Hi, universities and robotics labs keep asking our catalogue people for a full-size walking humanoid robot. They want to teach with it, let it guide visitors and put it on stage at open days. I'd like us to build one, at about 150 a year. It works indoors only. Adult height, but under 1.9 m, and it has to walk through a 900 mm doorway with its arms hanging. Keep it under 80 kg, so that two people can manage it with our service hoist, which hangs on two M8 eye bolts.

The catalogue page will say 40 driven axes, hands included; how you spread them is up to you. Each hand should carry 1.5 kg with the arm held straight out. It should run two hours on a charge at an average of 350 W. The supply is 48 V, and nothing inside may ever go above 60 V, because students will have the covers off. Staff must be able to swap the battery without tools and without the computers going down. There must be a stop button on the robot that cuts every drive, and letting it out again must not start anything.

Cost: I'm aiming for 45,000 euros in parts and our own labour, otherwise the labs will rent instead. Remember who we are: a turning and milling shop with three-axis machines and a handful of fitters. Any tooling we buy in has to be the plain two-part kind, with nothing that slides.

The designer's answer:

## What the legs and arms have to hold

I design for 69 kg. A leg weighs about 15 kg. On one leg, the other 54 kg hang 124 mm to the side of the hip's roll axis: 54 × 9.81 × 0.124 = 66 N m. In a one-legged crouch the shank leans 25 degrees, so the knee stands 367 × sin 25 = 155 mm ahead of the ankle. With 64 kg above it, that is 97 N m. At the ankle, the whole weight over the tip of the sole, 159 mm ahead, asks 69 × 9.81 × 0.159 = 108 N m.

For the arm, I take its 5.5 kg at 0.25 m from the shoulder, and 1.5 kg in the hand at 0.61 m: 13.5 + 9 = 22.5 N m.

## Spending forty axes

Each leg gets six axes, each arm seven, each hand six and the neck two. That makes 40. A waist axis would cost one elsewhere, and the hips can already turn the body, so the trunk is rigid.

Twenty-two of these axes are worked by geared rotary units. Buying finished actuators is the easy way, but turned housings are our own trade. So I buy motors, reducers and bearings, and build six versions of the unit on one layout: output bearing in front, then reducer, motor, driver board and cover, all round a cable tube of 10 mm bore. Shared pieces and one way of assembly serve the cost aim. Housings and flanges are turned in 7075 and drilled on the mill.

## Reducers: two kinds

A knee at 500 deg/s turns at 83 rpm. At 45:1 the motor runs at 3,750 rpm; at the 100:1 of a flat strain wave set it would need 8,300. A cycloidal set also passes about 90% of the motor's torque, against 65%. The legs therefore get cycloidal sets:

- Hip pitch and knee: 2 × 45 × 0.9 = 81 N m rated, 6.8 × 45 × 0.9 = 275 peak. I use 80 and 270.
- Hip roll: 1.6 × 49 × 0.9 = 70 N m rated. The reducer limits the peak, and I use 150.
- Hip yaw: 0.62 × 45 × 0.9 = 25 N m rated. I use 24, with a peak of 60.

The arms move at 180 deg/s, so there the strain wave set's ratio suits, and it is shorter. The shoulder gives 24 N m rated and 50 peak, the other arm units 12 and 30.

The roll and yaw units have crossed-roller bearings of 50 × 80 × 13. Their own torque doesn't ask for that; the hip pitch peak of 270 N m, which tilts them, does.

## A knee without a motor in it

A knee unit at the knee is the direct way. But it is a drum 150 mm across in a leg about 95 mm deep there, and its bought parts alone, 2.5 kg, would add 2.5 × 0.352² = 0.31 kg m² to every swing of the leg. So the knee unit sits on the hip's pitch axis, opposite the pitch unit, with the thigh frame between them. A steel link drives the shank as a parallelogram of 40 mm radius.

The crank starts 22.5 degrees from dead centre and ends 22.5 degrees short of the other one, which gives 135 degrees of bend. The lever at both ends is 40 × sin 22.5 = 15.3 mm, so at 270 N m the link carries 17.6 kN. That decides the materials. Crank and link are 42CrMo4. The link pushes when the knee bears weight. Its shank, 17 × 10 mm and centred 4.5 mm off the line of thrust, sees 104 MPa of compression and 164 of bending; the tempered steel yields at about 750. Sideways it would buckle at π² × 210,000 × 1,417 / 352² = 23.7 kN. Its bushes see 17,600 / (16 × 10) = 110 MPa, against a rating of 250.

## Ankles worked by rods

An 80 mm drum on an ankle axis 58 mm up would leave 18 mm for a sole and foot plate that need 20. Both ankle units therefore sit in the shank and work the foot through two rods, on cranks of 52 mm. Both motors share each movement: 36 N m rated and 110 peak in pitch, just above the 108 needed at the toe.

## Hips and trunk

The roll units sit behind the pelvis, tilted 20 degrees. Each carries a cradle with the yaw unit, and below that a bracket with the pitch drum. The trunk is a frame of milled plates: pelvis plate, keel, deck, two sides, bulkhead and top plate. A casting would save screws but needs patterns and then the same machining. One drawing of torso side, shank frame and hip cradle serves left and right.

## Wrists, hands and neck

Two linear servos work each wrist: 2 × 100 N × 16.5 mm = 3.3 N m, against about 2 with the load. Six small linear servos work each hand, and their screws hold without power. Palms and finger segments are printed in PA12. Two bus servos move the head.

## Covers from plain tools

The 24 large covers are PC-ABS with 2.5 mm walls and 2 degrees of draft. Each body splits into front and back, or at the elbow into two cheeks, so that every piece leaves a two-part tool. That takes 20 tools, a heavy first outlay. Printing 3,600 large covers a year is the alternative, and I expect it to cost more. Small covers, such as shin panels and shoes, are printed in PA12 and need no tool; most of the head is printed resin.

## Supply, stop and cables

The pack has 13 cells in series: 46.8 V × 15 Ah = 702 Wh. A standby pack of 117 Wh takes over when a short pilot pin leaves the socket. The battery's door is screwed to the pack, and a finger through it draws the latch, so both come out together.

The stop button's two contacts drop a relay and the drive contactor. Only the reset button picks them up again. The computers are fed ahead of the contactor. A clamp holds the drive bus under 57 V when moving joints feed power back, up to 1.6 kW.

Power and CAN run down each leg in a trunk with branches, and down each arm from unit to unit. The arm's plugs, 7.4 × 5.4 mm, pass through the 10 mm tubes.

## Building and servicing it

Units are built aside and tested on the bench. Pelvis plate and keel come first, then hips, thighs and shanks, the torso frame with its electronics, arms, and head. Torso covers and battery follow, then the limb covers; the ankle rods go on after the shin shells. Two M8 sockets on the top plate take the hoist's eye bolts with the shells on.

## Check against the brief

- Height: met, 1,690 mm.
- Doorway: met standing, about 760 mm over the hanging hands. That leaves 70 mm a side for sway; the gait, still to be worked out, must stay within it.
- Mass: met at 69 kg by design, and at about 70 with the larger battery. That is an estimate and may turn out a few kilograms low, so the first robot must be weighed. Above 70 kg, one ankle can no longer hold it over the tip of the sole, and the controller must keep the weight about 2 mm further back for each kilogram.
- Forty axes: met.
- 1.5 kg a hand: met at elbow and wrist, with the load hung in curled fingers. It takes 1.5 × 9.81 × 0.37 = 5.4 of the elbow's 12 N m, and the rest would hold 3.6 kg of forearm and hand at half that length. The shoulder needs 22.5 of its 24 N m, and the arm's weight is an estimate, so that is to be tested; an arm above 6.1 kg needs a stronger shoulder unit. A pinch between thumb and fingers is missed: the thumb presses with 14 N at most, too little to hold 15 N by friction. It needs a stronger servo and rubber pads.
- Two hours: 702 / 350 = 2.0 h, with no reserve, so any loss in the pack misses the target. It needs four cells in parallel instead of three, 46.8 × 20 = 936 Wh; that adds about 1 kg, which uses up the ankle's margin, and asks for a larger tray and door. The shoulder units leave no height above, so the standby pack below must become flatter. Whether all this fits is to be checked, and the running time is to be tested.
- Under 60 V: 54.6 V fully charged and 57 V at the clamp. But both knees braking at full torque and speed return up to 2 × 270 × 8.73 × 0.9 = 4,200 W, and the clamp takes 1,600. Missed until every driver board eases its braking off between 57 and 58 V. A leg may then give way, so braking from a fall is to be tested.
- Battery swap: met by layout, if every spare pack has its own door screwed on. The standby pack gives 20 A, the main one 60, so the controller must hold the drives back meanwhile; the changeover is to be tested.
- Stop: met in the circuit. Only the shoulders have brakes, so a stopped robot sinks or falls. It must be started and tried on the hoist; among visitors or on stage, a barrier or a member of staff must keep everyone 3 m away, because it reaches 2 m with an arm raised and may stumble a step before it falls. The button is on its back, inside those 3 m, so the circuit also needs a wireless stop. Whether guiding visitors at that distance will do is still to be asked of the labs.
- Hoist: the eye bolts fit. Their load passes through M3 screws into the torso sides, and through M3 screws again from the sides to the deck, so catching a fall is to be tested. Brackets with larger screws, sized for that jerk, must take it at both joints instead.
- Indoor use: met; only the gears are sealed.
- Our machines and plain tools: met for the turned and milled pieces and the moulds; moulding, hardening, grinding, anodising, painting, sheet bending, circuit boards and printing go to outside shops.
- 150 a year: not shown. The 22 units alone take 176 turned pieces a robot, 26,400 a year; machine and fitting hours have to be worked out.
- 45,000 euros: not costed; parts, labour and tools must be, before release. Shared units, pieces common to both sides and plain tools serve it.

Weak spots still open: on one leg, the 20-degree tilt puts 62 of the 66 N m on hip roll and 23 on hip yaw, which leaves 8 and 1 N m in hand, or 7 and 1 with the larger battery, and that only with the arms hanging; a deep one-legged crouch exceeds the knee's rated torque, so it can't be held for long. These joints need longer motors, or a controller that ends such poses by motor temperature. Full inward hip roll is free only with 0 to 20 degrees of outward yaw. The controller also limits ankle roll past 30 degrees of pitch, and the corners of wrist and neck travel.

The lifting brackets, the 58 V limit, the larger battery, the wireless stop and the stronger thumb with its pads are not yet in the model that follows. The first four hold up its release.

design.py (build123d, millimetres) builds the pieces and their assembly, and ends with product, the parts list, where each made piece names the folder of its shop programs. Its other words: bodies: what moves as one, the first standing still; joins: how the copies of a body hold; joints: a tree, each at 0 in the pose drawn; loops: pins that close a linkage; couples: gears, screws, belts and cables; cables: drawn only; order: each copy with the way it comes from, and how far; show: about six seconds of the product at work; yearly: how many are made in a year; spec: the ratings, loads, sizes and flows of such a product; drives: what moves each axis; tools: tool points with their payload; balances: it walks, flies, swims or balances. Part 1 of 4:

FILE: design.py
"""Full-size bipedal humanoid with 40 driven axes. It faces -y, and its left side is +x."""

import math
from bisect import bisect
from collections import defaultdict, namedtuple
from functools import cache
from itertools import accumulate

from build123d import *


# ---------------------------------------------------------------- skeleton
LEG_X = 128                     # middle plane of each leg
ANKLE_Z, KNEE_Z, HIP_Z = 58, 425, 777
THIGH, SHANK = HIP_Z - KNEE_Z, KNEE_Z - ANKLE_Z
HIP_X, HIP_TILT, HIP_RISE = 88, 20, 175     # the yaw axis leans back from the pitch axis and crosses the roll axis HIP_RISE further up
SHOULDER_X, SHOULDER_Y, SHOULDER_Z = 205, 10, 1325
UPPER_ARM, FOREARM = 240, 268
ARM_OUT, ELBOW_BEND = 14, 14
NECK_Y, NOD_Z = 12, 1534

WALL, DRAFT = 2.5, math.tan(math.radians(2))        # all covers
TORSO_Y = 20                    # chest and back part here; the limb covers part on their axes

# ---------------------------------------------------------------- outer bodies: rows of (z, x from, x to, y from, y to, fullness)
HEAD_ROWS = [(1464, -28, 28, -74, 30, 2.6), (1484, -50, 50, -100, 54, 2.7), (1505, -62, 62, -102, 70, 2.7), (1540, -74, 74, -103, 87, 2.6), (1590, -79, 79, -103, 96, 2.6),
             (1630, -77, 77, -98, 91, 2.6), (1660, -64, 64, -80, 75, 2.5), (1679, -43, 43, -53, 51, 2.3), (1688, -20, 20, -25, 23, 2.1), (1690, -6, 6, -8, 6, 2)]
NECK_ROWS = [(1400, -49, 49, -51, 69, 2.4), (1417, -48, 48, -49, 68, 2.4), (1428, -39, 39, -38, 59, 3), (1442, -34, 34, -31, 54, 3.4), (1462, -33, 33, -30, 53, 3.4), (1478, -36, 36, -33, 55, 3.4)]
CHEST_ROWS = [(1010, -122, 122, -75, 100, 3), (1080, -130, 130, -78, 106, 3), (1140, -141, 141, -84, 114, 3), (1190, -152, 152, -94, 121, 3), (1236, -160, 160, -104, 124, 3), (1280, -160, 160, -100, 123, 3),
              (1335, -156, 156, -89, 116, 3), (1380, -146, 146, -73, 102, 3), (1403, -131, 131, -58, 87, 3), (1415, -108, 108, -44, 71, 2.9), (1421, -70, 70, -29, 56, 2.6), (1423, -36, 36, -12, 44, 2.4)]
# A seventh and eighth size let the row sink at the front and rise at the back.
WAIST_ROWS = [[(872, -112, 112, -50, 80, 2.4, 0, 0), (920, -143, 143, -61, 108, 2.4, 30, 12), (964, -162, 162, -71, 128, 2.4, 50, 28)],
              [(964, -162, 162, -71, 128, 2.4, 50, 28), (992, -141, 141, -71, 112, 2.6, 30, 16), (1022, -120, 120, -72, 98, 3, 4, 2), (1045, -121, 121, -73, 99, 3, 0, 0), (1080, -126, 126, -74, 102, 3, 0, 0),
               (1140, -137, 137, -80, 110, 3, 0, 0), (1160, -141, 141, -84, 113, 3, 0, 0)]]
THIGH_ROWS = [(410, -46, 46, -47, 40, 3), (445, -51, 51, -56, 48, 3), (480, -57, 57, -64, 58, 2.9), (550, -68, 68, -75, 72, 2.8), (660, -78, 81, -86, 86, 2.8), (720, -80, 87, -88, 88, 3), (777, -80, 90, -88, 88, 3.3),
              (815, -79, 88, -80, 80, 3.3), (840, -70, 80, -62, 62, 3.1), (857, -55, 66, -38, 38, 2.8), (866, -25, 35, -12, 12, 2.3)]      # about the leg's middle plane
SHIN_ROWS = [(50, -42, 42, -38, 46, 3), (120, -46, 46, -44, 48, 3), (205, -51, 51, -52, 53, 3.2), (255, -54, 54, -55, 62, 3.1), (298, -55, 55, -56, 66, 3), (350, -53, 53, -55, 58, 3), (390, -49, 49, -52, 46, 3), (432, -44, 44, -46, 37, 3)]
SHOE_ROWS = [(12, -49, 49, -158, 102, 2.7), (24, -49, 49, -156, 101, 2.7), (34, -48, 48, -141, 100, 2.7), (46, -47, 47, -110, 98, 2.7), (62, -45, 45, -68, 95, 2.7)]
SOLE_ROWS = [(0, -47, 47, -154, 101, 2.7), (4, -50, 50, -159, 103, 2.7), (12, -50, 50, -159, 103, 2.7)]
UPPER_ARM_ROWS = [(-174, -44, 42, -44, 44, 2.3), (-140, -47, 43, -46, 46, 2.4), (-95, -54, 46, -53, 52, 2.8), (-45, -59, 54, -60, 57, 3.4), (0, -59, 59, -62, 58, 3.8),
                  (25, -53, 53, -61, 57, 3.8), (44, -39, 39, -56, 53, 3.5), (55, -21, 21, -44, 42, 3), (59, -7, 7, -16, 16, 2.4)]      # about the roll axis
ELBOW_ROWS = [(-108, -44, 44, -44, 44, 2.3), (-75, -44, 44, -46, 46, 2.4), (-40, -44, 45, -53, 53, 2.9), (0, -44, 45, -56, 56, 3.6),
              (20, -39, 40, -55, 55, 3.6), (34, -28, 29, -52, 52, 3.4), (42, -15, 15, -44, 44, 3), (45, -6, 6, -28, 28, 2.6)]      # about the elbow, with y along its axis
FOREARM_ROWS = [(-264, -41, 41, -40, 40, 2.4), (-180, -42, 42, -42, 42, 2.3), (-93, -44, 44, -44, 44, 2.3)]       # about the elbow
PALM_ROWS = [(-107, -10, 15, -40, 40, 6), (-96, -12, 16, -41, 41, 6), (-82, -18, 17, -42, 42, 6), (-60, -24, 18, -42, 42, 5.5), (-42, -25, 19, -41, 41, 5), (-31, -24, 20, -35, 35, 3.8), (-22, -22, 20, -25, 25, 2.6)]      # about the wrist
THUMB_ROWS = [(12.5, -13, 17, -12, 12, 5), (26, -15, 22, -13, 13, 4), (46, -12, 22, -13, 13, 4), (67, -6, 15, -11, 11, 6)]       # about its knuckle
TIP_ROWS = [(-1, -3, 2, -3, 3, 2), (2, -5, 4, -6, 6, 2.3), (8, -6, 6, -7, 7, 2.8), (16, -7, 7, -8, 8, 3.2)]      # from the end of a finger


# ---------------------------------------------------------------- features that many pieces share
def oval(row, angles, mid, lean):
    """Points of a row's outline: fullness 2 is an ellipse, 4 nearly a rounded box. It is widest at y = mid, and leans in from there for draft."""
    z, x0, x1, y0, y1, n, sink, rise = (*row, 0, 0)[:8]
    mid, points = (y0 + y1) / 2 if mid is None else mid, []
    for c, s in (polar(1, a) for a in angles):
        r = (abs(c) ** n + abs(s) ** n) ** (-1 / n)
        depth = (y1 - mid if s > 0 else mid - y0) * r * s
        points.append(Vector((x0 + x1) / 2 + ((x1 - x0) / 2 - min(lean * abs(depth), 0.2 * (x1 - x0))) * r * c, mid + depth, z + (rise if s > 0 else -sink) * (r * s) ** 2))
    return points


def spaced(rows, count):
    """Rows at even steps, on curves that pass through the given ones and never overshoot them."""
    steps = [math.hypot(b[0] - a[0], max(abs(v - u) for u, v in zip(a[1:5], b[1:5]))) for a, b in zip(rows, rows[1:])]
    rates = [[(v - u) / h for u, v in zip(a, b)] for a, b, h in zip(rows, rows[1:], steps)]
    slopes = [rates[0], *([2 * p * q / (p + q) if p * q > 0 else 0 for p, q in zip(a, b)] for a, b in zip(rates, rates[1:])), rates[-1]]
    run, out = [0, *accumulate(steps)], []
    for i in range(count):
        k = min(bisect(run, s := i * run[-1] / (count - 1)), len(steps)) - 1
        t, h = (s - run[k]) / steps[k], steps[k]
        out.append([(1 + 2 * t) * (1 - t) ** 2 * a + t * (1 - t) ** 2 * h * p + t * t * (3 - 2 * t) * b + t * t * (t - 1) * h * q for a, b, p, q in zip(rows[k], rows[k + 1], slopes[k], slopes[k + 1])])
    return out


def inset(net, wall, shut):
    """The net of points moved inward, square to its surface; its first and last rows stay level."""
    out = []
    for i, row in enumerate(net):
        moved = []
        for j, p in enumerate(row):
            before, after = (row[j - 1], row[(j + 1) % len(row)]) if shut else (row[max(j - 1, 0)], row[min(j + 1, len(row) - 1)])
            normal = (after - before).cross(net[min(i + 1, len(net) - 1)][j] - net[max(i - 1, 0)][j]).normalized()
            moved.append(p - normal * wall)
        out.append(moved)
    for row in (out[0], out[-1]):
        row[:] = [Vector(p.X, p.Y, sum(q.Z for q in row) / len(row)) for p in row]
    return out


def skin(rows, wall=0, count=16):
    """The smooth solid through the rows or, with a wall, the room inside it, which runs out at the lower end."""
    net = [oval(row, range(75, 435, 15), None, 0) for row in spaced(rows, count)]
    if wall:
        net = inset(net, wall, True)
        net[0] = [Vector(p.X, p.Y, rows[0][0] - 1) for p in net[0]]
    return Solid.make_loft([Wire([Edge.make_spline(row, periodic=True, parameters=list(range(25)))]) for row in net])


def half_skin(rows, side, wall=0, mid=0, count=18):
    """The front (side -1) or back half of the body, with draft from its parting at y = mid; a room reaches 1 past it. Two lists of rows meet in a crease."""
    runs = [spaced(run, max(5, count * len(run) // sum(map(len, rows)))) for run in rows] if isinstance(rows[0], list) else [spaced(rows, count)]
    flat = runs[0] + [row for run in runs[1:] for row in run[1:]]
    near = [(flat[max(k - 1, 0)], flat[min(k + 1, len(flat) - 1)]) for k in range(len(flat))]
    leans = [DRAFT * min(math.hypot(1, max(abs(b[1] - a[1]), abs(b[2] - a[2])) / (b[0] - a[0])), 4) for a, b in near]
    net = [oval(row, [90 * (1 - side) + 180 * k / 14 for k in range(15)], mid, lean) for row, lean in zip(flat, leans)]
    net = inset(net, wall, False) if wall else net
    curves = []
    for row, lean in zip(net, leans):
        row = [Vector(p.X, mid - side * bool(wall), p.Z) if k in (0, 14) else p for k, p in enumerate(row)]
        ways = [Vector(-side * lean, side, 0) * abs(row[1].Y - row[0].Y), Vector(-side * lean, -side, 0) * abs(row[14].Y - row[13].Y)]
        curves.append(Edge.make_spline(row, ways, parameters=list(range(15)), scale=False))
    starts = [0, *accumulate(len(run) - 1 for run in runs)]
    faces = [Shell.make_loft([Wire([c]) for c in curves[a:b + 1]]).face() for a, b in zip(starts, starts[1:])]
    chords = [Edge.make_line(c @ 0, c @ 1) for c in (curves[0], curves[-1])]
    rim = [e for f in faces for e in f.edges() if abs((e @ 0.5).Y - (curves[0] @ 0).Y) < 0.01]
    return Solid(Shell([*faces, Face(Wire([curves[0], chords[0]])), Face(Wire([curves[-1], chords[1]])), Face(Wire(rim + chords))]))


def outline(corners):
    """A face through the corners (u, v) or (u, v, radius)."""
    points, ends, edges = [Vector(*c[:2]) for c in corners], [], []
    for k, (corner, p) in enumerate(zip(corners, points)):
        a, b = (points[k - 1] - p).normalized(), (points[(k + 1) % len(points)] - p).normalized()
        r, half = corner[2] if len(corner) > 2 else 0, math.radians(a.get_angle(b)) / 2
        ends.append((p + a * (r / math.tan(half)), p + (a + b).normalized() * (r / math.sin(half) - r), p + b * (r / math.tan(half))))
    for (start, middle, end), following in zip(ends, ends[1:] + ends[:1]):
        edges += [Edge.make_three_point_arc(start, middle, end)] if (end - start).length > 1e-6 else []
        edges += [Edge.make_line(end, following[0])] if (following[0] - end).length > 1e-6 else []
    return Face(Wire(edges))


def belt(circles):
    """A face drawn tight, anticlockwise, round the circles (u, v, radius); a negative radius is a hollow, and 0 a corner."""
    runs, edges = [], []
    for (x0, y0, r0), (x1, y1, r1) in zip(circles, circles[1:] + circles[:1]):
        a = math.atan2(y1 - y0, x1 - x0) - math.acos((r0 - r1) / math.hypot(x1 - x0, y1 - y0))
        runs.append((a, Vector(x0 + r0 * math.cos(a), y0 + r0 * math.sin(a)), Vector(x1 + r1 * math.cos(a), y1 + r1 * math.sin(a))))
    for k, (x, y, r) in enumerate(circles):
        (before, _, arrive), (after, leave, reach) = runs[k - 1], runs[k]
        middle = before + (after - before) % math.tau / 2 if r > 0 else before - (before - after) % math.tau / 2
        edges += [Edge.make_three_point_arc(arrive, (x + r * math.cos(middle), y + r * math.sin(middle)), leave)] if (leave - arrive).length > 1e-6 else []
        edges.append(Edge.make_line(leave, reach))
    return Face(Wire(edges))


def slot(a, b, width):
    return belt([(*a, width / 2), (*b, width / 2 + 1e-4)])


def oblong(u0, u1, v0, v1, r=0):
    return outline([(u0, v0, r), (u1, v0, r), (u1, v1, r), (u0, v1, r)])


def disc(d, u=0, v=0):
    return Face(Wire.make_circle(d / 2, Plane((u, v, 0))))


def polar(r, angle):
    return r * math.cos(math.radians(angle)), r * math.sin(math.radians(angle))


def pattern(circle, count, start=0):
    return [polar(circle / 2, start + 360 * k / count) for k in range(count)]


def corners(u, v):
    return [(u, v), (-u, v), (-u, -v), (u, -v)]


def point(axis, spot, level):
    """Sketches across x are drawn in (y, z), across y in (x, z) and across z in (x, y)."""
    return Vector(*{"x": (level, *spot), "y": (spot[0], level, spot[1]), "z": (*spot, level)}[axis])


def prism(axis, sketch, start, end):
    plane = {"x": Plane.YZ.offset(start), "y": Plane.XZ.offset(-start), "z": Plane.XY.offset(start)}[axis]
    return Solid.extrude(sketch.moved(plane.location), point(axis, (0, 0), end - start))


def pad(axis, sketch, start, end):
    add(prism(axis, sketch, start, end))


def pocket(axis, sketch, start, end):
    add(prism(axis, sketch, start, end), mode=Mode.SUBTRACT)


def rounds(axis, spots, d, start, end):
    return [Solid.make_cylinder(d / 2, abs(end - start), Plane(point(axis, spot, start), z_dir=point(axis, (0, 0), end - start))) for spot in spots]


def holes(axis, spots, d, start, end):
    add(rounds(axis, spots, d, start, end), mode=Mode.SUBTRACT)


CLEAR = {2: 2.4, 2.5: 2.9, 3: 3.4, 4: 4.5, 5: 5.5, 6: 6.6, 8: 9}            # clearance holes
COUNTERBORE = {2: 4.6, 2.5: 5, 3: 6, 4: 7.5, 5: 9.5, 6: 11, 8: 14}
PITCH = {2: 0.4, 2.5: 0.45, 3: 0.5, 4: 0.7, 5: 0.8, 6: 1, 8: 1.25}
LEAD_IN, FIT, PRESS = 0.4, 0.05, 0.03       # chamfer of seats and spigots; play of a pilot; interference
TIGHT = 0.02                    # a dowel's hole is reamed this much under in one piece and over in the other; a bearing's seat is N7


def cones(axis, spots, d0, d1, start, end):
    return [Solid.make_cone(d0 / 2, d1 / 2, abs(end - start), Plane(point(axis, spot, start), z_dir=point(axis, (0, 0), end - start))) for spot in spots]


def screw_holes(axis, spots, m, face, head, through):
    """Clearance holes from the face, counterbored down to where the head bears, or countersunk if that is None."""
    holes(axis, spots, CLEAR[m], face, through)
    if head is None:
        add(cones(axis, spots, 2.24 * m, CLEAR[m], face, face + math.copysign(1.12 * m - CLEAR[m] / 2, through - face)), mode=Mode.SUBTRACT)
    elif head != face:
        holes(axis, spots, COUNTERBORE[m], face, head)


def seat(axis, spot, d, face, floor, stock=0):
    """A bore with a lead-in at its mouth. stock: what grinding takes out."""
    holes(axis, [spot], d - stock, face, floor)
    add(cones(axis, [spot], d + 2 * LEAD_IN, d - stock, face, face + math.copysign(LEAD_IN + stock / 2, floor - face)), mode=Mode.SUBTRACT)


def turned(profile):
    """Revolves (diameter, z) or (diameter, z, chamfer) corners about z."""
    points, half = [Vector(c[0] / 2, c[1]) for c in profile], []
    for k, (corner, p) in enumerate(zip(profile, points)):
        half += [p + (q - p).normalized() * corner[2] for q in (points[k - 1], points[(k + 1) % len(points)])] if len(corner) > 2 else [p]
    revolve(Face(Wire.make_polygon([(p.X, 0, p.Y) for p in half])), Axis.Z)


def ring(bore, d, z0, z1):
    with BuildPart() as part:
        turned([(bore, z0), (d, z0), (d, z1), (bore, z1)])
    return part.part


def other_hand(shape):
    with BuildPart() as part:
        add(shape.mirror(Plane.YZ))
    return part.part


# ---------------------------------------------------------------- standard parts
HEAD_D = {2: 3.8, 2.5: 4.5, 3: 5.5, 4: 7, 5: 8.5, 6: 10, 8: 13}
KEY = {2: 1.5, 2.5: 2, 3: 2.5, 4: 3, 5: 4, 6: 5, 8: 6}
BEARINGS = {"6803": (17, 19.9, 26, 5)}      # bore, inner ring, outside, width


def make_screw(m, length, standard):
    head, top, key = {"ISO4762": ([(m, 0), (HEAD_D[m], 0), (HEAD_D[m], m, 0.08 * m)], m, KEY[m]),
                      "ISO7380": ([(m, 0), (1.75 * m, 0), (1.75 * m, 0.1 * m), (1.45 * m, 0.35 * m), (0.8 * m, 0.55 * m)], 0.55 * m, 0.63 * m),
                      "ISO10642": ([(m, -0.62 * m), (2.24 * m, 0)], 0, 0.63 * m)}[standard]
    with BuildPart() as part:
        turned([(0, -length), (m, -length, 0.12 * m), *head, (0, top)])
        pocket("z", outline(pattern(key / math.cos(math.pi / 6), 6)), top, top - 0.45 * m)
    return part.part


def make_tapping_screw():
    with BuildPart() as part:
        turned([(0, -6.5), (0.4, -6.5), (2.2, -4.75), (2.2, 0), (4.2, 0), (4.2, 1.8, 0.7), (0, 1.8)])
    return part.part


def make_dowel(d, length):
    with BuildPart() as part:
        turned([(0, 0), (d, 0, 0.08 * d), (d, length, 0.08 * d), (0, length)])
    return part.part


def make_magnet():
    with BuildPart() as part:
        turned([(0, 0), (6, 0, 0.2), (6, 5, 0.2), (0, 5)])
    return part.part


def make_thin_nut(m, flats, high):
    with BuildPart() as part:
        pad("z", outline(pattern(flats / math.cos(math.pi / 6), 6, 30)), 0, high)
        holes("z", [(0, 0)], m, 0, high)
    return part.part


def make_set_screw(m, length):
    with BuildPart() as part:
        turned([(0, -length), (m, -length, 0.15 * m), (m, 0), (0, 0)])
        pocket("z", outline(pattern(0.5 * m / math.cos(math.pi / 6), 6)), 0, -0.45 * m)
    return part.part


def make_standoff(length, m=3, flats=5.5, stud=6, deep=10):
    with BuildPart() as part:
        pad("z", outline(pattern(flats / math.cos(math.pi / 6), 6)), 0, length)
        pad("z", disc(m), -stud, 0)
        holes("z", [(0, 0)], m, length, length - deep)
    return part.part


def make_ball(d, neck, bore, width):
    """The ball of a rod end, with its two necks."""
    with BuildPart() as part:
        Sphere(d / 2)
        pad("z", disc(neck), -width / 2, width / 2)
        holes("z", [(0, 0)], bore, -d, d)
        split(bisect_by=Plane.XY.offset(width / 2), keep=Keep.BOTTOM)
        split(bisect_by=Plane.XY.offset(-width / 2))
    return part.part


def make_box(u0, u1, v0, v1, height, r=2, taps=(), m=3):
    """A bought case that stands on z = 0, with tapped holes in its foot."""
    with BuildPart() as part:
        pad("z", oblong(u0, u1, v0, v1, r), 0, height)
        if taps:
            holes("z", taps, m, 0, 2.5 * m)
    return part.part


def make_bearing_ring(size, outer):
    bore, inner, outside, width = BEARINGS[size]
    return ring(inner + 0.1, outside, 0, width) if outer else ring(bore, inner, 0, width)


# ---------------------------------------------------------------- rotary joint units
# A unit stands on its mounting face, z = 0, with the output toward +z. From the front: nose with the output bearing, the flange of the reducer's ring, housing with the motor,
# rear plate with the driver board, cover. The mounting screws go through nose and ring into the housing. Bolt circles are (diameter, thread, count); gear, stator and brake are lengths.
Unit = namedtuple("Unit", "d rear bore nose bearing mount output pilot air_gap hub board gear stator brake")
LARGE = Unit(150, 143, 127, 126, (90, 115, 13), (139, 5, 8), (70, 6, 8), 50, 94, 82, 80, 12, 16, 0)
MEDIUM = Unit(104, 104, 85, 85, (50, 80, 13), (95, 4, 8), (38, 6, 6), 26, 58, 48, 80, 14, 21, 0)
YAW = Unit(100, 82, 68, 85, (50, 80, 13), (92, 4, 8), (36, 6, 4), 24, 44, 34, 50, 12, 16, 0)
SMALL = Unit(80, 80, 60, 60, (40, 51, 5), (70, 4, 4), (30, 4, 6), 22, 38, 28, 50, 12, 16, 0)
SHOULDER = SMALL._replace(gear=8, brake=8)
ARM = Unit(64, 64, 50, 48, (30, 41, 5), (57, 3, 4), (22, 3, 6), 16, 31, 22, 50, 7, 16, 0)
NOSE, OUT, PILOT = 7, 8.5, 2    # top of the nose, the output face, and the height of its pilot
SPLIT, CARRIER = -1.5, 8        # flange and carrier meet inside the output bearing, which centres both; the carrier's least thickness
SPIGOT, RING_FLANGE, SNUG = 1.5, 4, 0.01        # the ring's spigot clamps the output bearing, whose seats are H6 and h5
NIP = 0.03                      # flange and nose squeeze the output bearing's rings by this much before they seat
RIM = 0.4                       # of the front plate: it reaches to 0.1 from the reducer's ring
END_PLATE, REAR_FLANGE, WINDING, WAVE, BRAKE_COIL = 3, 2, 3.5, 0.7, 6.3
POST, BOARD, COVER = 3.5, 1.6, 2
ENCODER, SENSOR_R, SENSOR_GAP, ENCODER_DISC, ENCODER_HUB = 30, 11.24, 1.3, 1.5, (18, 4)     # nonius rings of 32 pole pairs, 0.4 from their sensors
SHAFT, SHAFT_BORE, FLATS, TUBE, TUBE_BORE = 17, 13, 15.6, 12, 10        # two flats on the rotor shaft drive the reducer's input hub
UNIT_SCREW, UNIT_SCREW_HEAD, BOARD_SCREW, BRAKE_PADS = 2.5, 2.7, 2, (0, -21)
GAP_PAD, TRANSISTOR = (17, 29, -12, 12), 1.1       # it carries the heat of a large board's bridge to the rear plate; the height of the parts that it lies on
HIP_CAP_TAPS = pattern(120, 4, 45)


def large_board(u):
    return u.board > SMALL.board


def across_bearing(u, share):
    return u.bearing[0] + share * (u.bearing[1] - u.bearing[0])


def shoulder_d(u):
    """Of flange and carrier, which clamp the inner ring."""
    return int(across_bearing(u, 0.45))


def lip_d(u):
    """Of nose and reducer ring, which clamp the outer ring."""
    return round(across_bearing(u, 0.75))


def bearing_top(u):
    return 4.5 if u.bearing[2] > 5 else 1.5


def gear_z(u):
    return bearing_top(u) - u.bearing[2]


def housing_z(u):
    return gear_z(u) - SPIGOT - RING_FLANGE


def carrier_z(u):
    return min(SPLIT - CARRIER, gear_z(u) - 3)


def hub_z(u):
    """Both ends of the reducer's input hub."""
    return carrier_z(u) - u.gear + 0.5, carrier_z(u) - 0.5


def stator_z(u):
    return carrier_z(u) - u.gear - END_PLATE


def rear_z(u):
    return stator_z(u) - u.stator - END_PLATE


def board_z(u):
    return rear_z(u) - POST - u.brake


def lid_z(u):
    """The back of the cover's flange."""
    return rear_z(u) - (3 if large_board(u) else 2)


def back_z(u):
    return board_z(u) - BOARD - (7 if large_board(u) else 5) - COVER


def mount_spots(u):
    return pattern(u.mount[0], u.mount[2], 180 / u.mount[2])


def nose_spots(u):
    return pattern(u.mount[0], 2)


def output_spots(u):
    return pattern(u.output[0], u.output[2], 180 / u.output[2])


def flange_spots(u):
    return [polar(u.output[0] / 2, s * 360 / u.output[2]) for s in (1, -1)]


def key_spot(u, angle=180):
    """The dowel that clocks carrier, flange and link; it is as thick as the output's screws."""
    return polar(u.output[0] / 2, angle)


def cover_spots(u):
    return pattern(u.rear - 6, 4 if large_board(u) else 3, 90)


def post_spots(u):
    return pattern(u.board - 5, 3, 60)


def socket_size(u):
    """On the cover, with its plugs in: distance from the axis, half length, half width and height."""
    return (25, 17, 9, 8) if large_board(u) else (17, 16, 4.5, 6)


def lead_way(u):
    """Radius and diameter of the hole for the motor's leads."""
    return (33, 9) if large_board(u) else (21, 3.4)


def lead_pads(u):
    """Pitch and diameter of the three holes in the driver board that the leads are soldered in."""
    return (5.5, 2.2) if large_board(u) else (2.8, 1.2)


def supply_spot(u):
    """Between the driver board's two holes for the socket's power leads."""
    return -3, socket_size(u)[0] + 0.5


def mounting(u, axis, spot, face, far, head):
    """In a bracket: the seat of a unit's nose and its screw holes, from the face that the unit bears on; the heads sit at head."""
    seat(axis, spot, u.nose, face, far)
    screw_holes(axis, [(spot[0] + a, spot[1] + b) for a, b in mount_spots(u)], u.mount[1], far, head, face)


def coupling(u, axis, face, far, head, key=180):
    """In a link: the seat of an output's pilot, its screw holes and the hole of its dowel, from the face that bears on the output."""
    seat(axis, (0, 0), u.pilot, face, face + math.copysign(2.5, far - face))
    holes(axis, [(0, 0)], TUBE_BORE + 1, face, far)
    screw_holes(axis, output_spots(u), u.output[1], far, head, face)
    holes(axis, [key_spot(u, key)], u.output[1] + TIGHT, face, far)


def make_nose(u):
    back, seat_d, floor = gear_z(u) - SPIGOT, u.bearing[1] + SNUG, bearing_top(u) - NIP
    with BuildPart() as part:
        turned([(lip_d(u), NOSE, LEAD_IN), (u.nose - FIT, NOSE, LEAD_IN), (u.nose - FIT, 0), (u.d, 0, LEAD_IN), (u.d, back, LEAD_IN), (seat_d, back, LEAD_IN), (seat_d, floor), (lip_d(u), floor)])
        holes("z", mount_spots(u), CLEAR[u.mount[1]], 0, back)
        screw_holes("z", nose_spots(u), UNIT_SCREW, 0, -UNIT_SCREW_HEAD, back)
    return part.part


def housing_taps(u):
    """Spots, thread, and the two ends."""
    front, rear = housing_z(u), rear_z(u) + REAR_FLANGE
    return [(mount_spots(u), u.mount[1], front, front - 3 * u.mount[1] - 1), (nose_spots(u), UNIT_SCREW, front, front - 9), (cover_spots(u), UNIT_SCREW, rear, rear + 8)]


def make_housing(u):
    """A land parts the bores of reducer and stator: the front plate is pressed into it, and the stator stops on it."""
    front, rear, land = housing_z(u), rear_z(u) + REAR_FLANGE, (stator_z(u) - WINDING, stator_z(u) + END_PLATE - 1)
    waist = [(u.d, front - 3 * u.mount[1] - 3.5, 1), (u.rear, front - 3 * u.mount[1] - 3.5)] if u.rear < u.d else []
    with BuildPart() as part:
        turned([(u.bore, front, LEAD_IN), (u.d, front, LEAD_IN), *waist, (u.rear, rear, LEAD_IN), (u.bore, rear, LEAD_IN),
                (u.bore, land[0]), (u.bore - 3, land[0]), (u.bore - 3, land[1], 0.3), (u.bore, land[1])])
        for spots, m, start, end in housing_taps(u):
            holes("z", spots, m, start, end)
    return part.part


def flange_profile(u):
    floor = bearing_top(u) - NIP
    return [(shoulder_d(u), floor), (u.bearing[0] - SNUG, floor), (u.bearing[0] - SNUG, SPLIT, LEAD_IN), (TUBE + FIT, SPLIT, LEAD_IN)]


def flange_holes(u, head):
    screw_holes("z", output_spots(u), u.output[1], OUT, head, SPLIT)
    screw_holes("z", flange_spots(u), UNIT_SCREW, OUT, OUT - UNIT_SCREW_HEAD, SPLIT)
    holes("z", [key_spot(u)], u.output[1] - TIGHT, OUT, SPLIT)


def make_flange(u):
    with BuildPart() as part:
        turned([(TUBE + FIT, OUT + PILOT), (u.pilot - FIT, OUT + PILOT, LEAD_IN), (u.pilot - FIT, OUT), (shoulder_d(u), OUT, LEAD_IN), *flange_profile(u)])
        flange_holes(u, OUT)
    return part.part


def make_front_plate(u):
    """It holds the rotor's fixed bearing. The wave washer pushes it toward the reducer, whose ring traps its rim."""
    seat_d = BEARINGS["6803"][2] - TIGHT
    with BuildPart() as part:
        turned([(22, 1), (seat_d, 1), (seat_d, 6, LEAD_IN), (30, 6), (30, END_PLATE), (u.bore - 3 + PRESS, END_PLATE, 0.3), (u.bore - 3 + PRESS, 1), (u.bore - 0.5, 1),
                (u.bore - 0.5, -RIM), (mesh_d(u) + 2, -RIM), (mesh_d(u) + 2, 0), (22, 0)])
    return part.part


def rear_plate_profile(u):
    seat_d, floor = BEARINGS["6803"][2] + SNUG, 1.5 - WAVE
    return [(22, 0), (22, floor), (seat_d, floor), (seat_d, 6.5, LEAD_IN), (30, 6.5), (30, 4), (u.bore - FIT, 4, LEAD_IN), (u.bore - FIT, REAR_FLANGE), (u.rear, REAR_FLANGE), (u.rear, 0)]


def make_rear_plate(u):
    """The rotor's rear bearing slides in it against a wave washer. It carries the driver board on three posts, and passes the motor's leads."""
    top = -POST - u.brake
    with BuildPart() as part:
        turned(rear_plate_profile(u))
        add(rounds("z", post_spots(u), 5, 0, top))
        holes("z", post_spots(u), BOARD_SCREW, top, top + 8)
        holes("z", cover_spots(u), CLEAR[UNIT_SCREW], 0, REAR_FLANGE)
        holes("z", [(lead_way(u)[0], 0)], lead_way(u)[1], 0, 4)
    return part.part


def make_rotor_shaft(u):
    front, rear, end, (low, tip) = stator_z(u) - 3, rear_z(u) + 6.5, board_z(u) + SENSOR_GAP, hub_z(u)
    with BuildPart() as part:
        turned([(SHAFT_BORE, tip), (SHAFT, tip, LEAD_IN), (SHAFT, front), (19.5, front), (19.5, front - 0.5), (u.hub, front - 0.5, LEAD_IN),
                (u.hub, rear + 0.5, LEAD_IN), (19.5, rear + 0.5), (19.5, rear), (SHAFT, rear), (SHAFT, end, LEAD_IN), (SHAFT_BORE, end)])
        for s in (1, -1):
            pocket("z", oblong(*sorted((s * FLATS / 2, s * SHAFT)), -SHAFT, SHAFT), low, tip)
    return part.part


def make_cable_tube(u, end):
    """It turns with the output, guards the cables from the rotor and carries the output's encoder ring; its ends are tumbled round."""
    return ring(TUBE_BORE, TUBE, back_z(u), end)


def make_cover(u):
    rear, back, hole = rear_z(u), back_z(u), ENCODER_HUB[0] + 1
    dome = [(u.board + 22, lid_z(u)), (u.board + 8, back + 3), (u.board - 4, back)] if u is LARGE else [(u.board + 3, lid_z(u)), (u.board + 3, back, 1)]
    with BuildPart() as part:
        turned([(u.board + 0.6, rear, LEAD_IN), (u.rear, rear), (u.rear, lid_z(u), 0.8), *dome, (hole, back, LEAD_IN), (hole, back + COVER), (u.board + 0.6, back + COVER)])
        holes("z", cover_spots(u), CLEAR[UNIT_SCREW], rear, lid_z(u))
        holes("z", [(0, socket_size(u)[0])], socket_size(u)[2] + 2, back, back + COVER)       # for the socket's leads
        if u is LARGE:
            holes("z", HIP_CAP_TAPS, UNIT_SCREW, rear, lid_z(u))
    return part.part


def make_joint_socket(u):
    """It lies flat on the cover, with the plugs in its ends."""
    _, long, wide, high = socket_size(u)
    with BuildPart() as part:
        pad("z", oblong(-long / 2, long / 2, -wide, wide, 1), 0, high)
        pad("x", oblong(0.8 - wide, wide - 0.8, 0.3, high - 0.3, 1), 0 if large_board(u) else -long, long)
    return part.part


def make_driver_board(u):
    with BuildPart() as part:
        pad("z", disc(u.board), 0, BOARD)
        holes("z", [(0, 0)], TUBE + 2, 0, BOARD)
        holes("z", [(-x, y) for x, y in post_spots(u)], BOARD_SCREW + 0.2, 0, BOARD)
        holes("z", [(-lead_way(u)[0], k * lead_pads(u)[0]) for k in (-1, 0, 1)], lead_pads(u)[1], 0, BOARD)
        holes("z", [(supply_spot(u)[0] + k * lead_pads(u)[0], supply_spot(u)[1]) for k in (-0.5, 0.5)], lead_pads(u)[1], 0, BOARD)
    return part.part


def make_output_encoder():
    """A magnet disc on a steel back, with its face on z = 0; a set screw holds its hub, so that the driver board comes off over the tube."""
    d, long = ENCODER_HUB
    with BuildPart() as part:
        turned([(TUBE + FIT, 0), (ENCODER, 0), (ENCODER, -ENCODER_DISC), (d, -ENCODER_DISC), (d, -ENCODER_DISC - long), (TUBE + FIT, -ENCODER_DISC - long)])
        holes("x", [(0, -ENCODER_DISC - long / 2)], UNIT_SCREW, 0, d)
    return part.part


def make_output_bearing(u, outer):
    return ring(across_bearing(u, 0.47) + 0.1, u.bearing[1], gear_z(u), bearing_top(u)) if outer else ring(u.bearing[0], across_bearing(u, 0.47), gear_z(u), bearing_top(u))


def make_lip_seal(u):
    """As fitted: its lip is stretched over the flange."""
    inside, outside = shoulder_d(u), lip_d(u) + 0.08
    with BuildPart() as part:
        turned([(outside, NOSE), (outside, NOSE - 2), (inside + 1.5, NOSE - 2), (inside, NOSE - 1), (inside, NOSE - 0.5), (inside + 1.5, NOSE)])
    return part.part


def mesh_d(u):
    """Where the reducer's teeth meet."""
    return u.bore - 7


def input_d(u):
    """A wave generator fills its flexspline; the eccentric with its needle cages lies inside the two cycloid discs."""
    return mesh_d(u) - 2 if u in (SHOULDER, ARM) else max(26, u.bore // 3)


def make_reducer_ring(u):
    """Its flange is made to the unit's bolt circle."""
    front, back, end, spigot = gear_z(u) - SPIGOT, housing_z(u), hub_z(u)[0], u.bearing[1] - TIGHT
    with BuildPart() as part:
        turned([(lip_d(u), gear_z(u)), (spigot, gear_z(u), 0.3), (spigot, front), (u.d - 0.6, front), (u.d - 0.6, back), (u.bore - TIGHT, back), (u.bore - TIGHT, end, LEAD_IN),
                (mesh_d(u) + 0.6, end), (mesh_d(u) + 0.6, front - 1), (lip_d(u), front - 1)])
        holes("z", mount_spots(u), CLEAR[u.mount[1]], front, back)
        holes("z", nose_spots(u), CLEAR[UNIT_SCREW], front, back)
    return part.part


def make_reducer_output(u):
    """With the cycloid discs or the flexspline's cup."""
    floor, end, journal, top = carrier_z(u), hub_z(u)[0], u.bearing[0] - SNUG, gear_z(u) - SPIGOT - 1.5
    neck = min(shoulder_d(u), mesh_d(u) - 1)
    with BuildPart() as part:
        turned([(TUBE + 1, SPLIT), (journal, SPLIT, 0.3), (journal, gear_z(u)), (neck, gear_z(u)), (neck, top), (mesh_d(u), top), (mesh_d(u), end),
                (input_d(u) + 0.6, end), (input_d(u) + 0.6, floor), (TUBE + 1, floor)])
        holes("z", output_spots(u), u.output[1], SPLIT, floor)
        holes("z", flange_spots(u), UNIT_SCREW, SPLIT, floor)
        holes("z", [key_spot(u)], u.output[1] + TIGHT, SPLIT, floor)
    return part.part


def make_reducer_input(u):
    with BuildPart() as part:
        pad("z", disc(input_d(u)), *hub_z(u))
        pocket("z", (disc(SHAFT + FIT) & oblong(-(FLATS + FIT) / 2, (FLATS + FIT) / 2, -SHAFT, SHAFT)).face(), *hub_z(u))
    return part.part


def make_stator(u):
    """The lamination stack, with its end windings on both sides."""
    front, rear = stator_z(u) - WINDING, stator_z(u) - u.stator + WINDING
    with BuildPart() as part:
        turned([(u.bore - FIT, front), (u.bore - FIT, rear), (u.bore - 4, rear), (u.bore - 4, rear - 2), (u.air_gap + 4, rear - 2, 1), (u.air_gap + 4, rear), (u.air_gap + 1, rear),
                (u.air_gap + 1, front), (u.air_gap + 4, front), (u.air_gap + 4, front + 2.5, 1), (u.bore - 4, front + 2.5), (u.bore - 4, front)])
    return part.part


def make_rotor(u):
    return ring(u.hub + FIT, u.air_gap, rear_z(u) + 7, stator_z(u) - WINDING)


def make_brake_coil():
    return ring(SHAFT + 2, 38, -BRAKE_COIL, 0)


# The hip's own frame lies where roll and yaw cross: y runs back along the roll axis, z up the yaw axis.
ROLL_FACE, YAW_FACE, BRACKET = 61, -33.5, 6.5     # the two output faces; thickness of a bracket round a unit's nose
PELVIS_Y = ROLL_FACE + OUT - NOSE               # front of the pelvis plate
PELVIS_SCREWS = [(0, z) for z in (-33, -11, 11, 33)]
KEEL, DECK_Z, PLATE = 24, 1010, 8
KEEL_SCREWS = [(0, y) for y in (-24, 2, 38, 62)]
FRAME_DOWEL, PELVIS_DOWELS, KEEL_DOWELS = 5, [(0, -22), (0, 22)], [(0, -11), (0, 50)]
SIDE_X, SIDE, TOP_Z = 98, 6, 1394
FRAME_SCREWS = [(s * (SIDE_X + SIDE / 2), SHOULDER_Y + y) for s in (1, -1) for y in (-22, 0, 22)]      # through deck and top plate into the sides
SIDE_DOWEL, SIDE_DOWELS = 3, [(s * (SIDE_X + SIDE / 2), SHOULDER_Y + y) for s in (1, -1) for y in (-11, 11)]
FLANK_Z, FLANK_TAPS = 1195, [(0, -25), (0, 25)]      # the braking clamp and the neck's converter sit outside the sides, which cool them
LIFT_SPOTS, LIFT_SOCKET = [(s * 84, 33) for s in (1, -1)], 16       # for the hoist's eye bolts, M8
BULKHEAD_SCREWS = [(TORSO_Y, z) for z in (1060, 1150, 1240)]
BULKHEAD_Y0, BULKHEAD_Y1 = TORSO_Y - PLATE / 2, TORSO_Y + PLATE / 2
WAIST_POSTS, CHEST_POSTS = [(s * 86, 1034) for s in (1, -1)], [(s * 86, z) for s in (1, -1) for z in (1116, 1268)]
BATTERY = (144, 86, 152, 1126)                  # wide, deep, high, and its underside: 39 cells 21700 lie front to back in seven staggered rows of six
TRAY_SCREWS = [(s * 64, z) for s in (1, -1) for z in (1200, 1266)]
COMPUTER_X, COMPUTER_Z, COMPUTER_TAPS = 39, 1188, corners(16, 45)
POWER_BOARD, POWER_Z, POWER_HOLES = (150, 84), 1068, corners(70, 37)
POWER_PLUGS = {"left leg": (60, -19), "right leg": (-60, -19), "left leg line": (60, -3), "right leg line": (-60, -3), "left arm": (60, 13), "right arm": (-60, 13),
               "battery": (12, 32), "contactor": (-12, 32), "buffer": (35, 32), "charger": (52, 32), "converter": (-52, 32),
               "buttons": (-33, -34), "coil": (-14, -34), "computer": (22, -35), "clamp": (50, -35), "neck": (-52, -34)}
BUFFER_Z, BUFFER_TAPS = 1075, corners(48, 18)
NECK_SCREWS = [(s * 60, NECK_Y + y) for s in (1, -1) for y in (-10, 10)]
LIDAR_TAPS = pattern(30, 3, 90)
KEEL_FOOT, CHIN_Z, FLOOR_CAMERA_Z = 848, 830, 873
NOSE_TAPS = [(s * 6, KEEL_FOOT + 9) for s in (1, -1)]
CONVERTER_X, CONVERTER_TAPS = 36, [(0, -19), (0, 19)]
IMU_Y, IMU_TAPS = -30, [(-24, 0), (24, 0)]
DECK_WAYS = [(62, -22), (44, 50)]


def hip_spot(y, z):
    """A spot of the hip's frame, as (y, z) on the standing robot."""
    c, s = polar(1, HIP_TILT)
    return y * c + (z + HIP_RISE) * s, HIP_Z + (z + HIP_RISE) * c - y * s


def make_pelvis_plate():
    with BuildPart() as part:
        pad("y", belt([(HIP_X, 0, 56), (30, 78, -35), (-30, 78, -35), (-HIP_X, 0, 56), (-30, -78, -35), (30, -78, -35)]), PELVIS_Y, PELVIS_Y + 16)
        for x in (HIP_X, -HIP_X):
            holes("y", [(x, 0)], MEDIUM.d + 1, PELVIS_Y + NOSE, PELVIS_Y + 16)
            mounting(MEDIUM, "y", (x, 0), PELVIS_Y + NOSE, PELVIS_Y, PELVIS_Y + 4)
        screw_holes("y", PELVIS_SCREWS, 6, PELVIS_Y + 16, PELVIS_Y + 10, PELVIS_Y)
        holes("y", PELVIS_DOWELS, FRAME_DOWEL - TIGHT, PELVIS_Y, PELVIS_Y + 16)
    return part.part


def make_keel():
    top, foot = hip_spot(PELVIS_Y, 43), hip_spot(PELVIS_Y, -43)
    with BuildPart() as part:
        pad("x", outline([(-34, DECK_Z), (-34, 904, 10), (-20, 892, 4), (-20, KEEL_FOOT, 2), (74, KEEL_FOOT, 20), foot, top, (74, DECK_Z)]), -KEEL / 2, KEEL / 2)
        pocket("x", outline([(2, 866, 9), (76, 868, 9), (96, 945, 9), (62, 984, 9), (-14, 984, 9), (-14, 915, 9)]), -KEEL / 2, KEEL / 2)
        holes("z", KEEL_SCREWS, 6, DECK_Z, DECK_Z - 17)
        holes("y", NOSE_TAPS, 4, -20, -7)
        holes("z", KEEL_DOWELS, FRAME_DOWEL + TIGHT, DECK_Z, DECK_Z - 12)
        for spots, d, deep in ((PELVIS_SCREWS, 6, 15), (PELVIS_DOWELS, FRAME_DOWEL + TIGHT, 12)):
            add([Solid.make_cylinder(d / 2, deep, Plane((0, *hip_spot(PELVIS_Y, z)), z_dir=(0, *polar(1, 180 - HIP_TILT)))) for _, z in spots], mode=Mode.SUBTRACT)
    return part.part


def make_camera_housing():
    """The nose of the keel: it holds the camera that watches the floor."""
    with BuildPart() as part:
        pad("x", outline([(-20, KEEL_FOOT - 2), (-20, 886), (-48, 886, 6), (-56, 860, 10), (-48, CHIN_Z, 8)]), -22, 22)
        chamfer(part.edges().filter_by(lambda e: abs(abs(e.center().X) - 22) < 0.01 and e.center().Y < -21), 3)
        for s in (1, -1):
            pocket("y", outline([(s * 3, CHIN_Z), (s * 13, 856), (s * 22, 865), (s * 22, CHIN_Z)]), -60, -20)
        screw_holes("y", NOSE_TAPS, 4, -60, -26, -20)
        pocket("y", oblong(-16, 16, FLOOR_CAMERA_Z - 7, FLOOR_CAMERA_Z + 7, 2), -60, -23)
        holes("y", [(14, FLOOR_CAMERA_Z)], 4, -23, -20)
    return part.part


def make_deck():
    with BuildPart() as part:
        pad("z", outline([(106, -24, 8), (106, 50, 8), (60, 78, 15), (-60, 78, 15), (-106, 50, 8), (-106, -24, 8), (-60, -50, 15), (60, -50, 15)]), DECK_Z, DECK_Z + PLATE)
        screw_holes("z", KEEL_SCREWS, 6, DECK_Z + PLATE, None, DECK_Z)
        holes("z", KEEL_DOWELS, FRAME_DOWEL - TIGHT, DECK_Z, DECK_Z + PLATE)
        holes("z", FRAME_SCREWS, CLEAR[3], DECK_Z, DECK_Z + PLATE)
        holes("z", SIDE_DOWELS, SIDE_DOWEL - TIGHT, DECK_Z, DECK_Z + PLATE)
        holes("z", [(x, IMU_Y) for x, y in IMU_TAPS], CLEAR[3], DECK_Z, DECK_Z + PLATE)
        holes("z", [(s * x, y) for s in (1, -1) for x, y in DECK_WAYS], 24, DECK_Z, DECK_Z + PLATE)      # cable ways
    return part.part


def make_torso_side():
    """About the shoulder's axis; it is the same to front and back, so one piece serves both sides."""
    low, top = DECK_Z + PLATE - SHOULDER_Z, TOP_Z - SHOULDER_Z
    with BuildPart() as part:
        pad("x", outline([(30, low), (46, low + 40, 40), (58, -120, 60), (52, 30, 30), (30, top), (-30, top), (-52, 30, 30), (-58, -120, 60), (-46, low + 40, 40), (-30, low)]), SIDE_X, SIDE_X + SIDE)
        mounting(SHOULDER, "x", (0, 0), SIDE_X, SIDE_X + SIDE, SIDE_X + SIDE)
        holes("x", [(s * (y - SHOULDER_Y), z - SHOULDER_Z) for y, z in BULKHEAD_SCREWS for s in (1, -1)], CLEAR[4], SIDE_X, SIDE_X + SIDE)
        for s in (1, -1):
            pocket("x", oblong(*sorted((22 * s, 42 * s)), -190, -70, 9), SIDE_X, SIDE_X + SIDE)
        spots = [(x, y - SHOULDER_Y) for x, y in FRAME_SCREWS if x > 0]
        holes("z", spots, 3, low, low + 11)
        holes("z", spots, 3, top, top - 11)
        holes("z", [(x, y - SHOULDER_Y) for x, y in SIDE_DOWELS if x > 0], SIDE_DOWEL + TIGHT, low, low + 9)
        holes("x", [(y, FLANK_Z - SHOULDER_Z + z) for y, z in FLANK_TAPS], CLEAR[3], SIDE_X, SIDE_X + SIDE)
    return part.part


def make_bulkhead():
    with BuildPart() as part:
        pad("y", oblong(-SIDE_X, SIDE_X, DECK_Z + PLATE + 6, 1280, 4), BULKHEAD_Y0, BULKHEAD_Y1)
        holes("y", WAIST_POSTS + CHEST_POSTS, CLEAR[3], BULKHEAD_Y0, BULKHEAD_Y1)
        holes("y", TRAY_SCREWS + [(x, POWER_Z + z) for x, z in POWER_HOLES], 3, BULKHEAD_Y0, BULKHEAD_Y1)
        screw_holes("y", [(s * COMPUTER_X + x, COMPUTER_Z + z) for s in (1, -1) for x, z in COMPUTER_TAPS], 4, BULKHEAD_Y1, BULKHEAD_Y0 + 4, BULKHEAD_Y0)
        screw_holes("y", [(x, BUFFER_Z + z) for x, z in BUFFER_TAPS], 4, BULKHEAD_Y0, BULKHEAD_Y0 + 4, BULKHEAD_Y1)
        pocket("y", oblong(-30, 30, 1100, 1122, 9), BULKHEAD_Y0, BULKHEAD_Y1)     # cable way
        for s in (1, -1):
            holes("x", BULKHEAD_SCREWS, 4, s * SIDE_X, s * (SIDE_X - 13))
    return part.part


def make_top_plate():
    with BuildPart() as part:
        pad("z", outline([(106, -18, 6), (106, 42, 6), (40, 62, 20), (-40, 62, 20), (-106, 42, 6), (-106, -18, 6), (-40, -38, 20), (40, -38, 20)]), TOP_Z, TOP_Z + PLATE)
        screw_holes("z", FRAME_SCREWS, 3, TOP_Z + PLATE, TOP_Z + 4, TOP_Z)
        holes("z", NECK_SCREWS, 3, TOP_Z, TOP_Z + PLATE)
        holes("z", [(x, NECK_Y + y) for x, y in LIDAR_TAPS], CLEAR[3], TOP_Z, TOP_Z + PLATE)
        holes("z", [(0, NECK_Y), (0, NECK_Y + 31)], 10, TOP_Z, TOP_Z + PLATE)       # cable ways
        holes("z", LIFT_SPOTS, 8, TOP_Z, TOP_Z + PLATE)
        screw_holes("z", [(s * CONVERTER_X + x, NECK_Y + y) for s in (1, -1) for x, y in CONVERTER_TAPS], 3, TOP_Z + PLATE, TOP_Z + 4, TOP_Z)
    return part.part


TRAY, TRAY_BEND, TRAY_DEEP, TRAY_HIGH = 2, 2, BATTERY[1] - 9, BATTERY[2] + 0.5
TRAY_WINDOWS = [(TRAY_DEEP - 18, TRAY_DEEP - 8), (12, 26)]      # from the back: in the roof for the pack's latch, in the floor for the socket's cable
SOCKET, SOCKET_Y, SOCKET_TAPS = (28, 11, 14), BULKHEAD_Y1 + 16, [(-23, 0), (23, 0)]       # half its width and depth, and its height; the pack plugs in as it slides home

def make_battery_tray():
    """A channel of sheet on the bulkhead: the pack slides in between its floor and roof."""
    wide, deep, high, low = BATTERY
    y0, y1, z0, z1 = BULKHEAD_Y1, BULKHEAD_Y1 + TRAY_DEEP, low - TRAY, low + TRAY_HIGH + TRAY
    with BuildPart() as part:
        pad("x", outline([(y1, z0), (y1, low), (y0 + TRAY, low, TRAY_BEND), (y0 + TRAY, z1 - TRAY, TRAY_BEND), (y1, z1 - TRAY), (y1, z1), (y0, z1, TRAY_BEND + TRAY), (y0, z0, TRAY_BEND + TRAY)]), -wide / 2, wide / 2)
        holes("y", TRAY_SCREWS, CLEAR[3], y0, y0 + TRAY)
        holes("z", [(x, SOCKET_Y + y) for x, y in SOCKET_TAPS], CLEAR[3], z0, low)
        for (near, far), z in zip(TRAY_WINDOWS, (z1 - TRAY, z0)):
            pocket("z", oblong(-16, 16, y0 + near, y0 + far, 1), z, z + TRAY)
    return part.part


def make_battery():
    wide, deep, high, low = BATTERY
    y0, y1, end = BULKHEAD_Y1 + TRAY + 3.5, BULKHEAD_Y1 + TRAY_DEEP, BULKHEAD_Y1 + deep + 2
    with BuildPart() as part:
        pad("x", oblong(y0, end, low, low + high, 3), -wide / 2, wide / 2)
        pad("x", outline([(y1 - 17, low + high), (y1 - 8.2, low + high), (y1 - 8.2, low + high + 1.2), (y1 - 12, low + high + 1.2)]), -15, 15)       # the latch is sprung and stands 1.2 high, and a finger draws it in through the door
        pocket("y", oblong(-SOCKET[0] - 0.5, SOCKET[0] + 0.5, low, low + SOCKET[2] + 0.5), y0, SOCKET_Y + SOCKET[1])
        holes("y", DOOR_SCREWS, 3, end, end - 8)
    return part.part


def make_power_board():
    with BuildPart() as part:
        pad("z", oblong(-POWER_BOARD[0] / 2, POWER_BOARD[0] / 2, -POWER_BOARD[1] / 2, POWER_BOARD[1] / 2), 0, BOARD)
        holes("z", POWER_HOLES, 3.2, 0, BOARD)
    return part.part


def make_computer():
    """A finned case; the fan stands on its upper end."""
    with BuildPart() as part:
        pad("z", oblong(-36, 36, -64, 64, 3), 0, 62)
        for x in range(-27, 28, 6):
            pocket("z", oblong(x - 1.8, x + 1.8, -64, 64), 62, 36)
        holes("z", COMPUTER_TAPS, 4, 0, 10)
        holes("y", FAN_TAPS, 3, 64, 54)
    return part.part


FAN_TAPS = [(-25, 8), (25, 8)]


def make_fan():
    with BuildPart() as part:
        pad("z", oblong(-30, 30, -30, 30, 4), 0, 15)
        holes("z", [(0, 0)], 57, 2, 15)
        holes("z", corners(25, 25), CLEAR[3], 0, 15)
        for a in (0, 90, 180, 270):
            pocket("z", outline([polar(15, a + 12), polar(28, a + 6), polar(28.5, a + 45), polar(28, a + 84), polar(15, a + 78)]), 0, 2)
        pad("z", disc(24), 2, 14)
        for a in range(0, 360, 60):
            pad("z", outline([polar(11, a), polar(27, a + 14), polar(27, a + 40), polar(11, a + 30)]), 7, 8.5)
    return part.part


# ---------------------------------------------------------------- hips and legs
PITCH_FACE = LEG_X - 13 - HIP_X                 # output face of the hip pitch unit, from the yaw axis
THIGH_HALF, LINK_X0, LINK_X1, HIP_RING = 13, -6, 4, 154
LINK_HALF = (LINK_X1 - LINK_X0) / 2
KNEE_CRANK, KNEE_LEAD = 40, 22.5        # the crank stands KNEE_LEAD behind straight down when the leg is straight
LINK_PIN, LINK_EYE, KNEE_PIN, ANKLE_PIN = 16, 13, 20, 12        # at the knee's peak torque the link carries 17.6 kN at both ends of the range
KNEE_BUSH, KNEE_FLAT, KNEE_PIN_HALF, KNEE_GAP = (23, 11.5, 30, 1.5), (9.2, 20), 24.7, 67      # the bush: outside, length, flange and its thickness; the flat: from the axis, long
KNEE_FORK = THIGH_HALF + KNEE_BUSH[3] + 0.05
CRANK_PIN_END = THIGH_HALF - LINK_X0
KNEE_LEVER = polar(KNEE_CRANK, KNEE_LEAD - 90)
THIGH_SCREWS = [(-34, -88), (-29, -160), (-25, -235), (-19, -305), (-6, -100), (62, -72)]
THIGH_DOWELS = [(-20, -122), (-14, -272)]
THIGH_FEET_Y, THIGH_FEET = 60, [(8.5, HIP_Z - 104), (8.5, HIP_Z - 140)]
SHANK_HALF, FORK = 22.5, 13.5
ANKLE_CRANK, ANKLE_ROD_X, SHORT_ROD, LONG_ROD = 52, 39, 147, 240
SHIN_POSTS = [(0, ANKLE_Z + 60, 16), (0, ANKLE_Z + 84, 16), (0, ANKLE_Z + (SHORT_ROD + LONG_ROD) / 2, 26), (0, KNEE_Z - 72, 26)]       # x, z, and half the frame's depth there
CAP_SCREWS = pattern(42, 3, 90)
SOLE, FOOT_PLATE = 12, 8
TOE_SCREWS, HEEL_SCREWS = [(-7, -26), (7, -26)], [(0, 30), (-20, 52), (20, 52)]
BALL_WIDTH = 14
UPRIGHT, SLEEVE_Z, BRIDGE, RIB_FOOT = 10, -7, 21, 52        # of the hip cradle; the bridge of the hip bracket, and where its ribs end
ANKLE_BUSH, BLOCK_Y, CROSS_FLAT = (14, 9, 20, 1), 20, 12.4       # flanged bushes; the foot blocks' faces; the cross's flats
CRADLE_GRIP = 4


def make_hip_cradle():
    """A ring for the yaw unit, and half a sleeve that braces it to the upright on the roll unit."""
    floor, front = YAW_FACE + OUT, ROLL_FACE - UPRIGHT
    with BuildPart() as part:
        pad("z", belt([(0, 0, YAW.d / 2 + 4), (29, ROLL_FACE, 0), (-29, ROLL_FACE, 0)]), floor - BRACKET, SLEEVE_Z)
        pocket("z", oblong(-60, 60, -60, 4), floor, SLEEVE_Z)
        holes("z", [(0, 0)], YAW.d + 1, floor, SLEEVE_Z)
        pad("y", outline([(-29, SLEEVE_Z), (29, SLEEVE_Z), (29, 29, 20), (-29, 29, 20)]), front, ROLL_FACE)
        mounting(YAW, "z", (0, 0), floor, floor - BRACKET, floor - BRACKET)
        seat("y", (0, 0), MEDIUM.pilot, ROLL_FACE, ROLL_FACE - 2.5)
        holes("y", [(0, 0)], TUBE_BORE + 1, ROLL_FACE, front - 1)
        screw_holes("y", [(b, a) for a, b in output_spots(MEDIUM)], MEDIUM.output[1], front - 5, ROLL_FACE - CRADLE_GRIP, ROLL_FACE)
        holes("y", [key_spot(MEDIUM, 90)], MEDIUM.output[1] + TIGHT, ROLL_FACE, front)
    return part.part


def make_hip_bracket():
    """About the pitch axis, with z up the yaw axis: a ring for the pitch unit, and a bridge on two ribs that reaches over its drum.
    The ribs spread along the drum, past the two upper screws."""
    face, top = PITCH_FACE - OUT, HIP_RISE + YAW_FACE
    with BuildPart() as part:
        pad("x", belt([(0, 0, HIP_RING / 2), (71, 108, -40), (25, top - 6, 6), (-25, top - 6, 6), (-71, 108, -40)]), -22, face + NOSE)
        holes("x", [(0, 0)], LARGE.d + 1, -22, face)
        pocket("x", outline([(80, -80), (80, RIB_FOOT), (25, RIB_FOOT), (25, top - BRIDGE, 6.2), (-25, top - BRIDGE, 6.2), (-25, RIB_FOOT), (-80, RIB_FOOT), (-80, -80)]), -22, face)
        pocket("x", oblong(-80, 80, RIB_FOOT, top - BRIDGE - 7), -22, 0)
        mounting(LARGE, "x", (0, 0), face, face + NOSE, None)
        coupling(YAW, "z", top, top - BRIDGE - 2, top - BRIDGE, 90)
    return part.part


def thigh_body(x0, x1):
    """About the hip pitch axis: the head, the leg with its channel for the link, and the hook at the knee."""
    edge = [(0, 0, HIP_RING / 2), (-103, -100, -60), (-22, -THIGH + 40, 10), (0, -THIGH, 24), (21, -THIGH + 43, -16), (50, -THIGH + 140, -30), (THIGH_FEET_Y, -160, 0), (THIGH_FEET_Y + 15, -96, -15), (70, -72, 0)]
    pad("x", belt(edge), x0, x1)
    pocket("x", outline([(1.5, -20), (1.5, -THIGH - 30), (70, -THIGH - 30), (70, -165), (54, -155), (54, -20)]), LINK_X0 - 0.5, LINK_X1 + 0.5)
    seat("x", (0, -THIGH), KNEE_PIN + SNUG, x0 or x1, 0)


def make_thigh_inner():
    with BuildPart() as part:
        thigh_body(-THIGH_HALF, 0)
        holes("x", [(0, 0)], LARGE.nose, LINK_X0 - 0.5, 0)
        coupling(LARGE, "x", -THIGH_HALF, LINK_X0 - 0.5, None, 270)
        holes("x", THIGH_DOWELS, FRAME_DOWEL - TIGHT, -THIGH_HALF, 0)
        holes("x", THIGH_SCREWS, 5, -THIGH_HALF, 0)
    return part.part


def make_thigh_outer():
    with BuildPart() as part:
        thigh_body(0, THIGH_HALF)
        mounting(LARGE, "x", (0, 0), THIGH_HALF, 0, THIGH_HALF - 3.5)
        screw_holes("x", THIGH_SCREWS, 5, THIGH_HALF, THIGH_HALF - 5, 0)
        holes("x", THIGH_DOWELS, FRAME_DOWEL + TIGHT, 0, THIGH_HALF)
        holes("y", [(THIGH_HALF / 2, -THIGH)], 5, -30, 0)       # a set screw holds the knee pin
        holes("y", [(x, z - HIP_Z) for x, z in THIGH_FEET], 3, THIGH_FEET_Y, THIGH_FEET_Y - 11)
    return part.part


def make_knee_crank(stock=0):
    """The knee unit's flange, in steel: in place of a pilot it has the link's pin, which is one with it, hardened and ground. stock: what grinding takes off."""
    with BuildPart() as part:
        turned([(TUBE + FIT, OUT), (shoulder_d(LARGE), OUT), *flange_profile(LARGE)])
        pad("z", disc(LINK_PIN + stock, KNEE_CRANK), OUT, CRANK_PIN_END)
        flange_holes(LARGE, None)
    return part.part


def make_knee_link(stock=0):
    """Its shank is set back, to pass the knee pin when the leg is straight. It is quenched and tempered, and its eyes are ground."""
    with BuildPart() as part:
        pad("x", belt([(0, 0, LINK_EYE), (-16, -22, -12), (-16, -THIGH + 22, -12), (0, -THIGH, LINK_EYE)]), -LINK_HALF, LINK_HALF)
        for z in (0, -THIGH):
            seat("x", (0, z), LINK_PIN + 2, LINK_HALF, -LINK_HALF, stock)
    return part.part
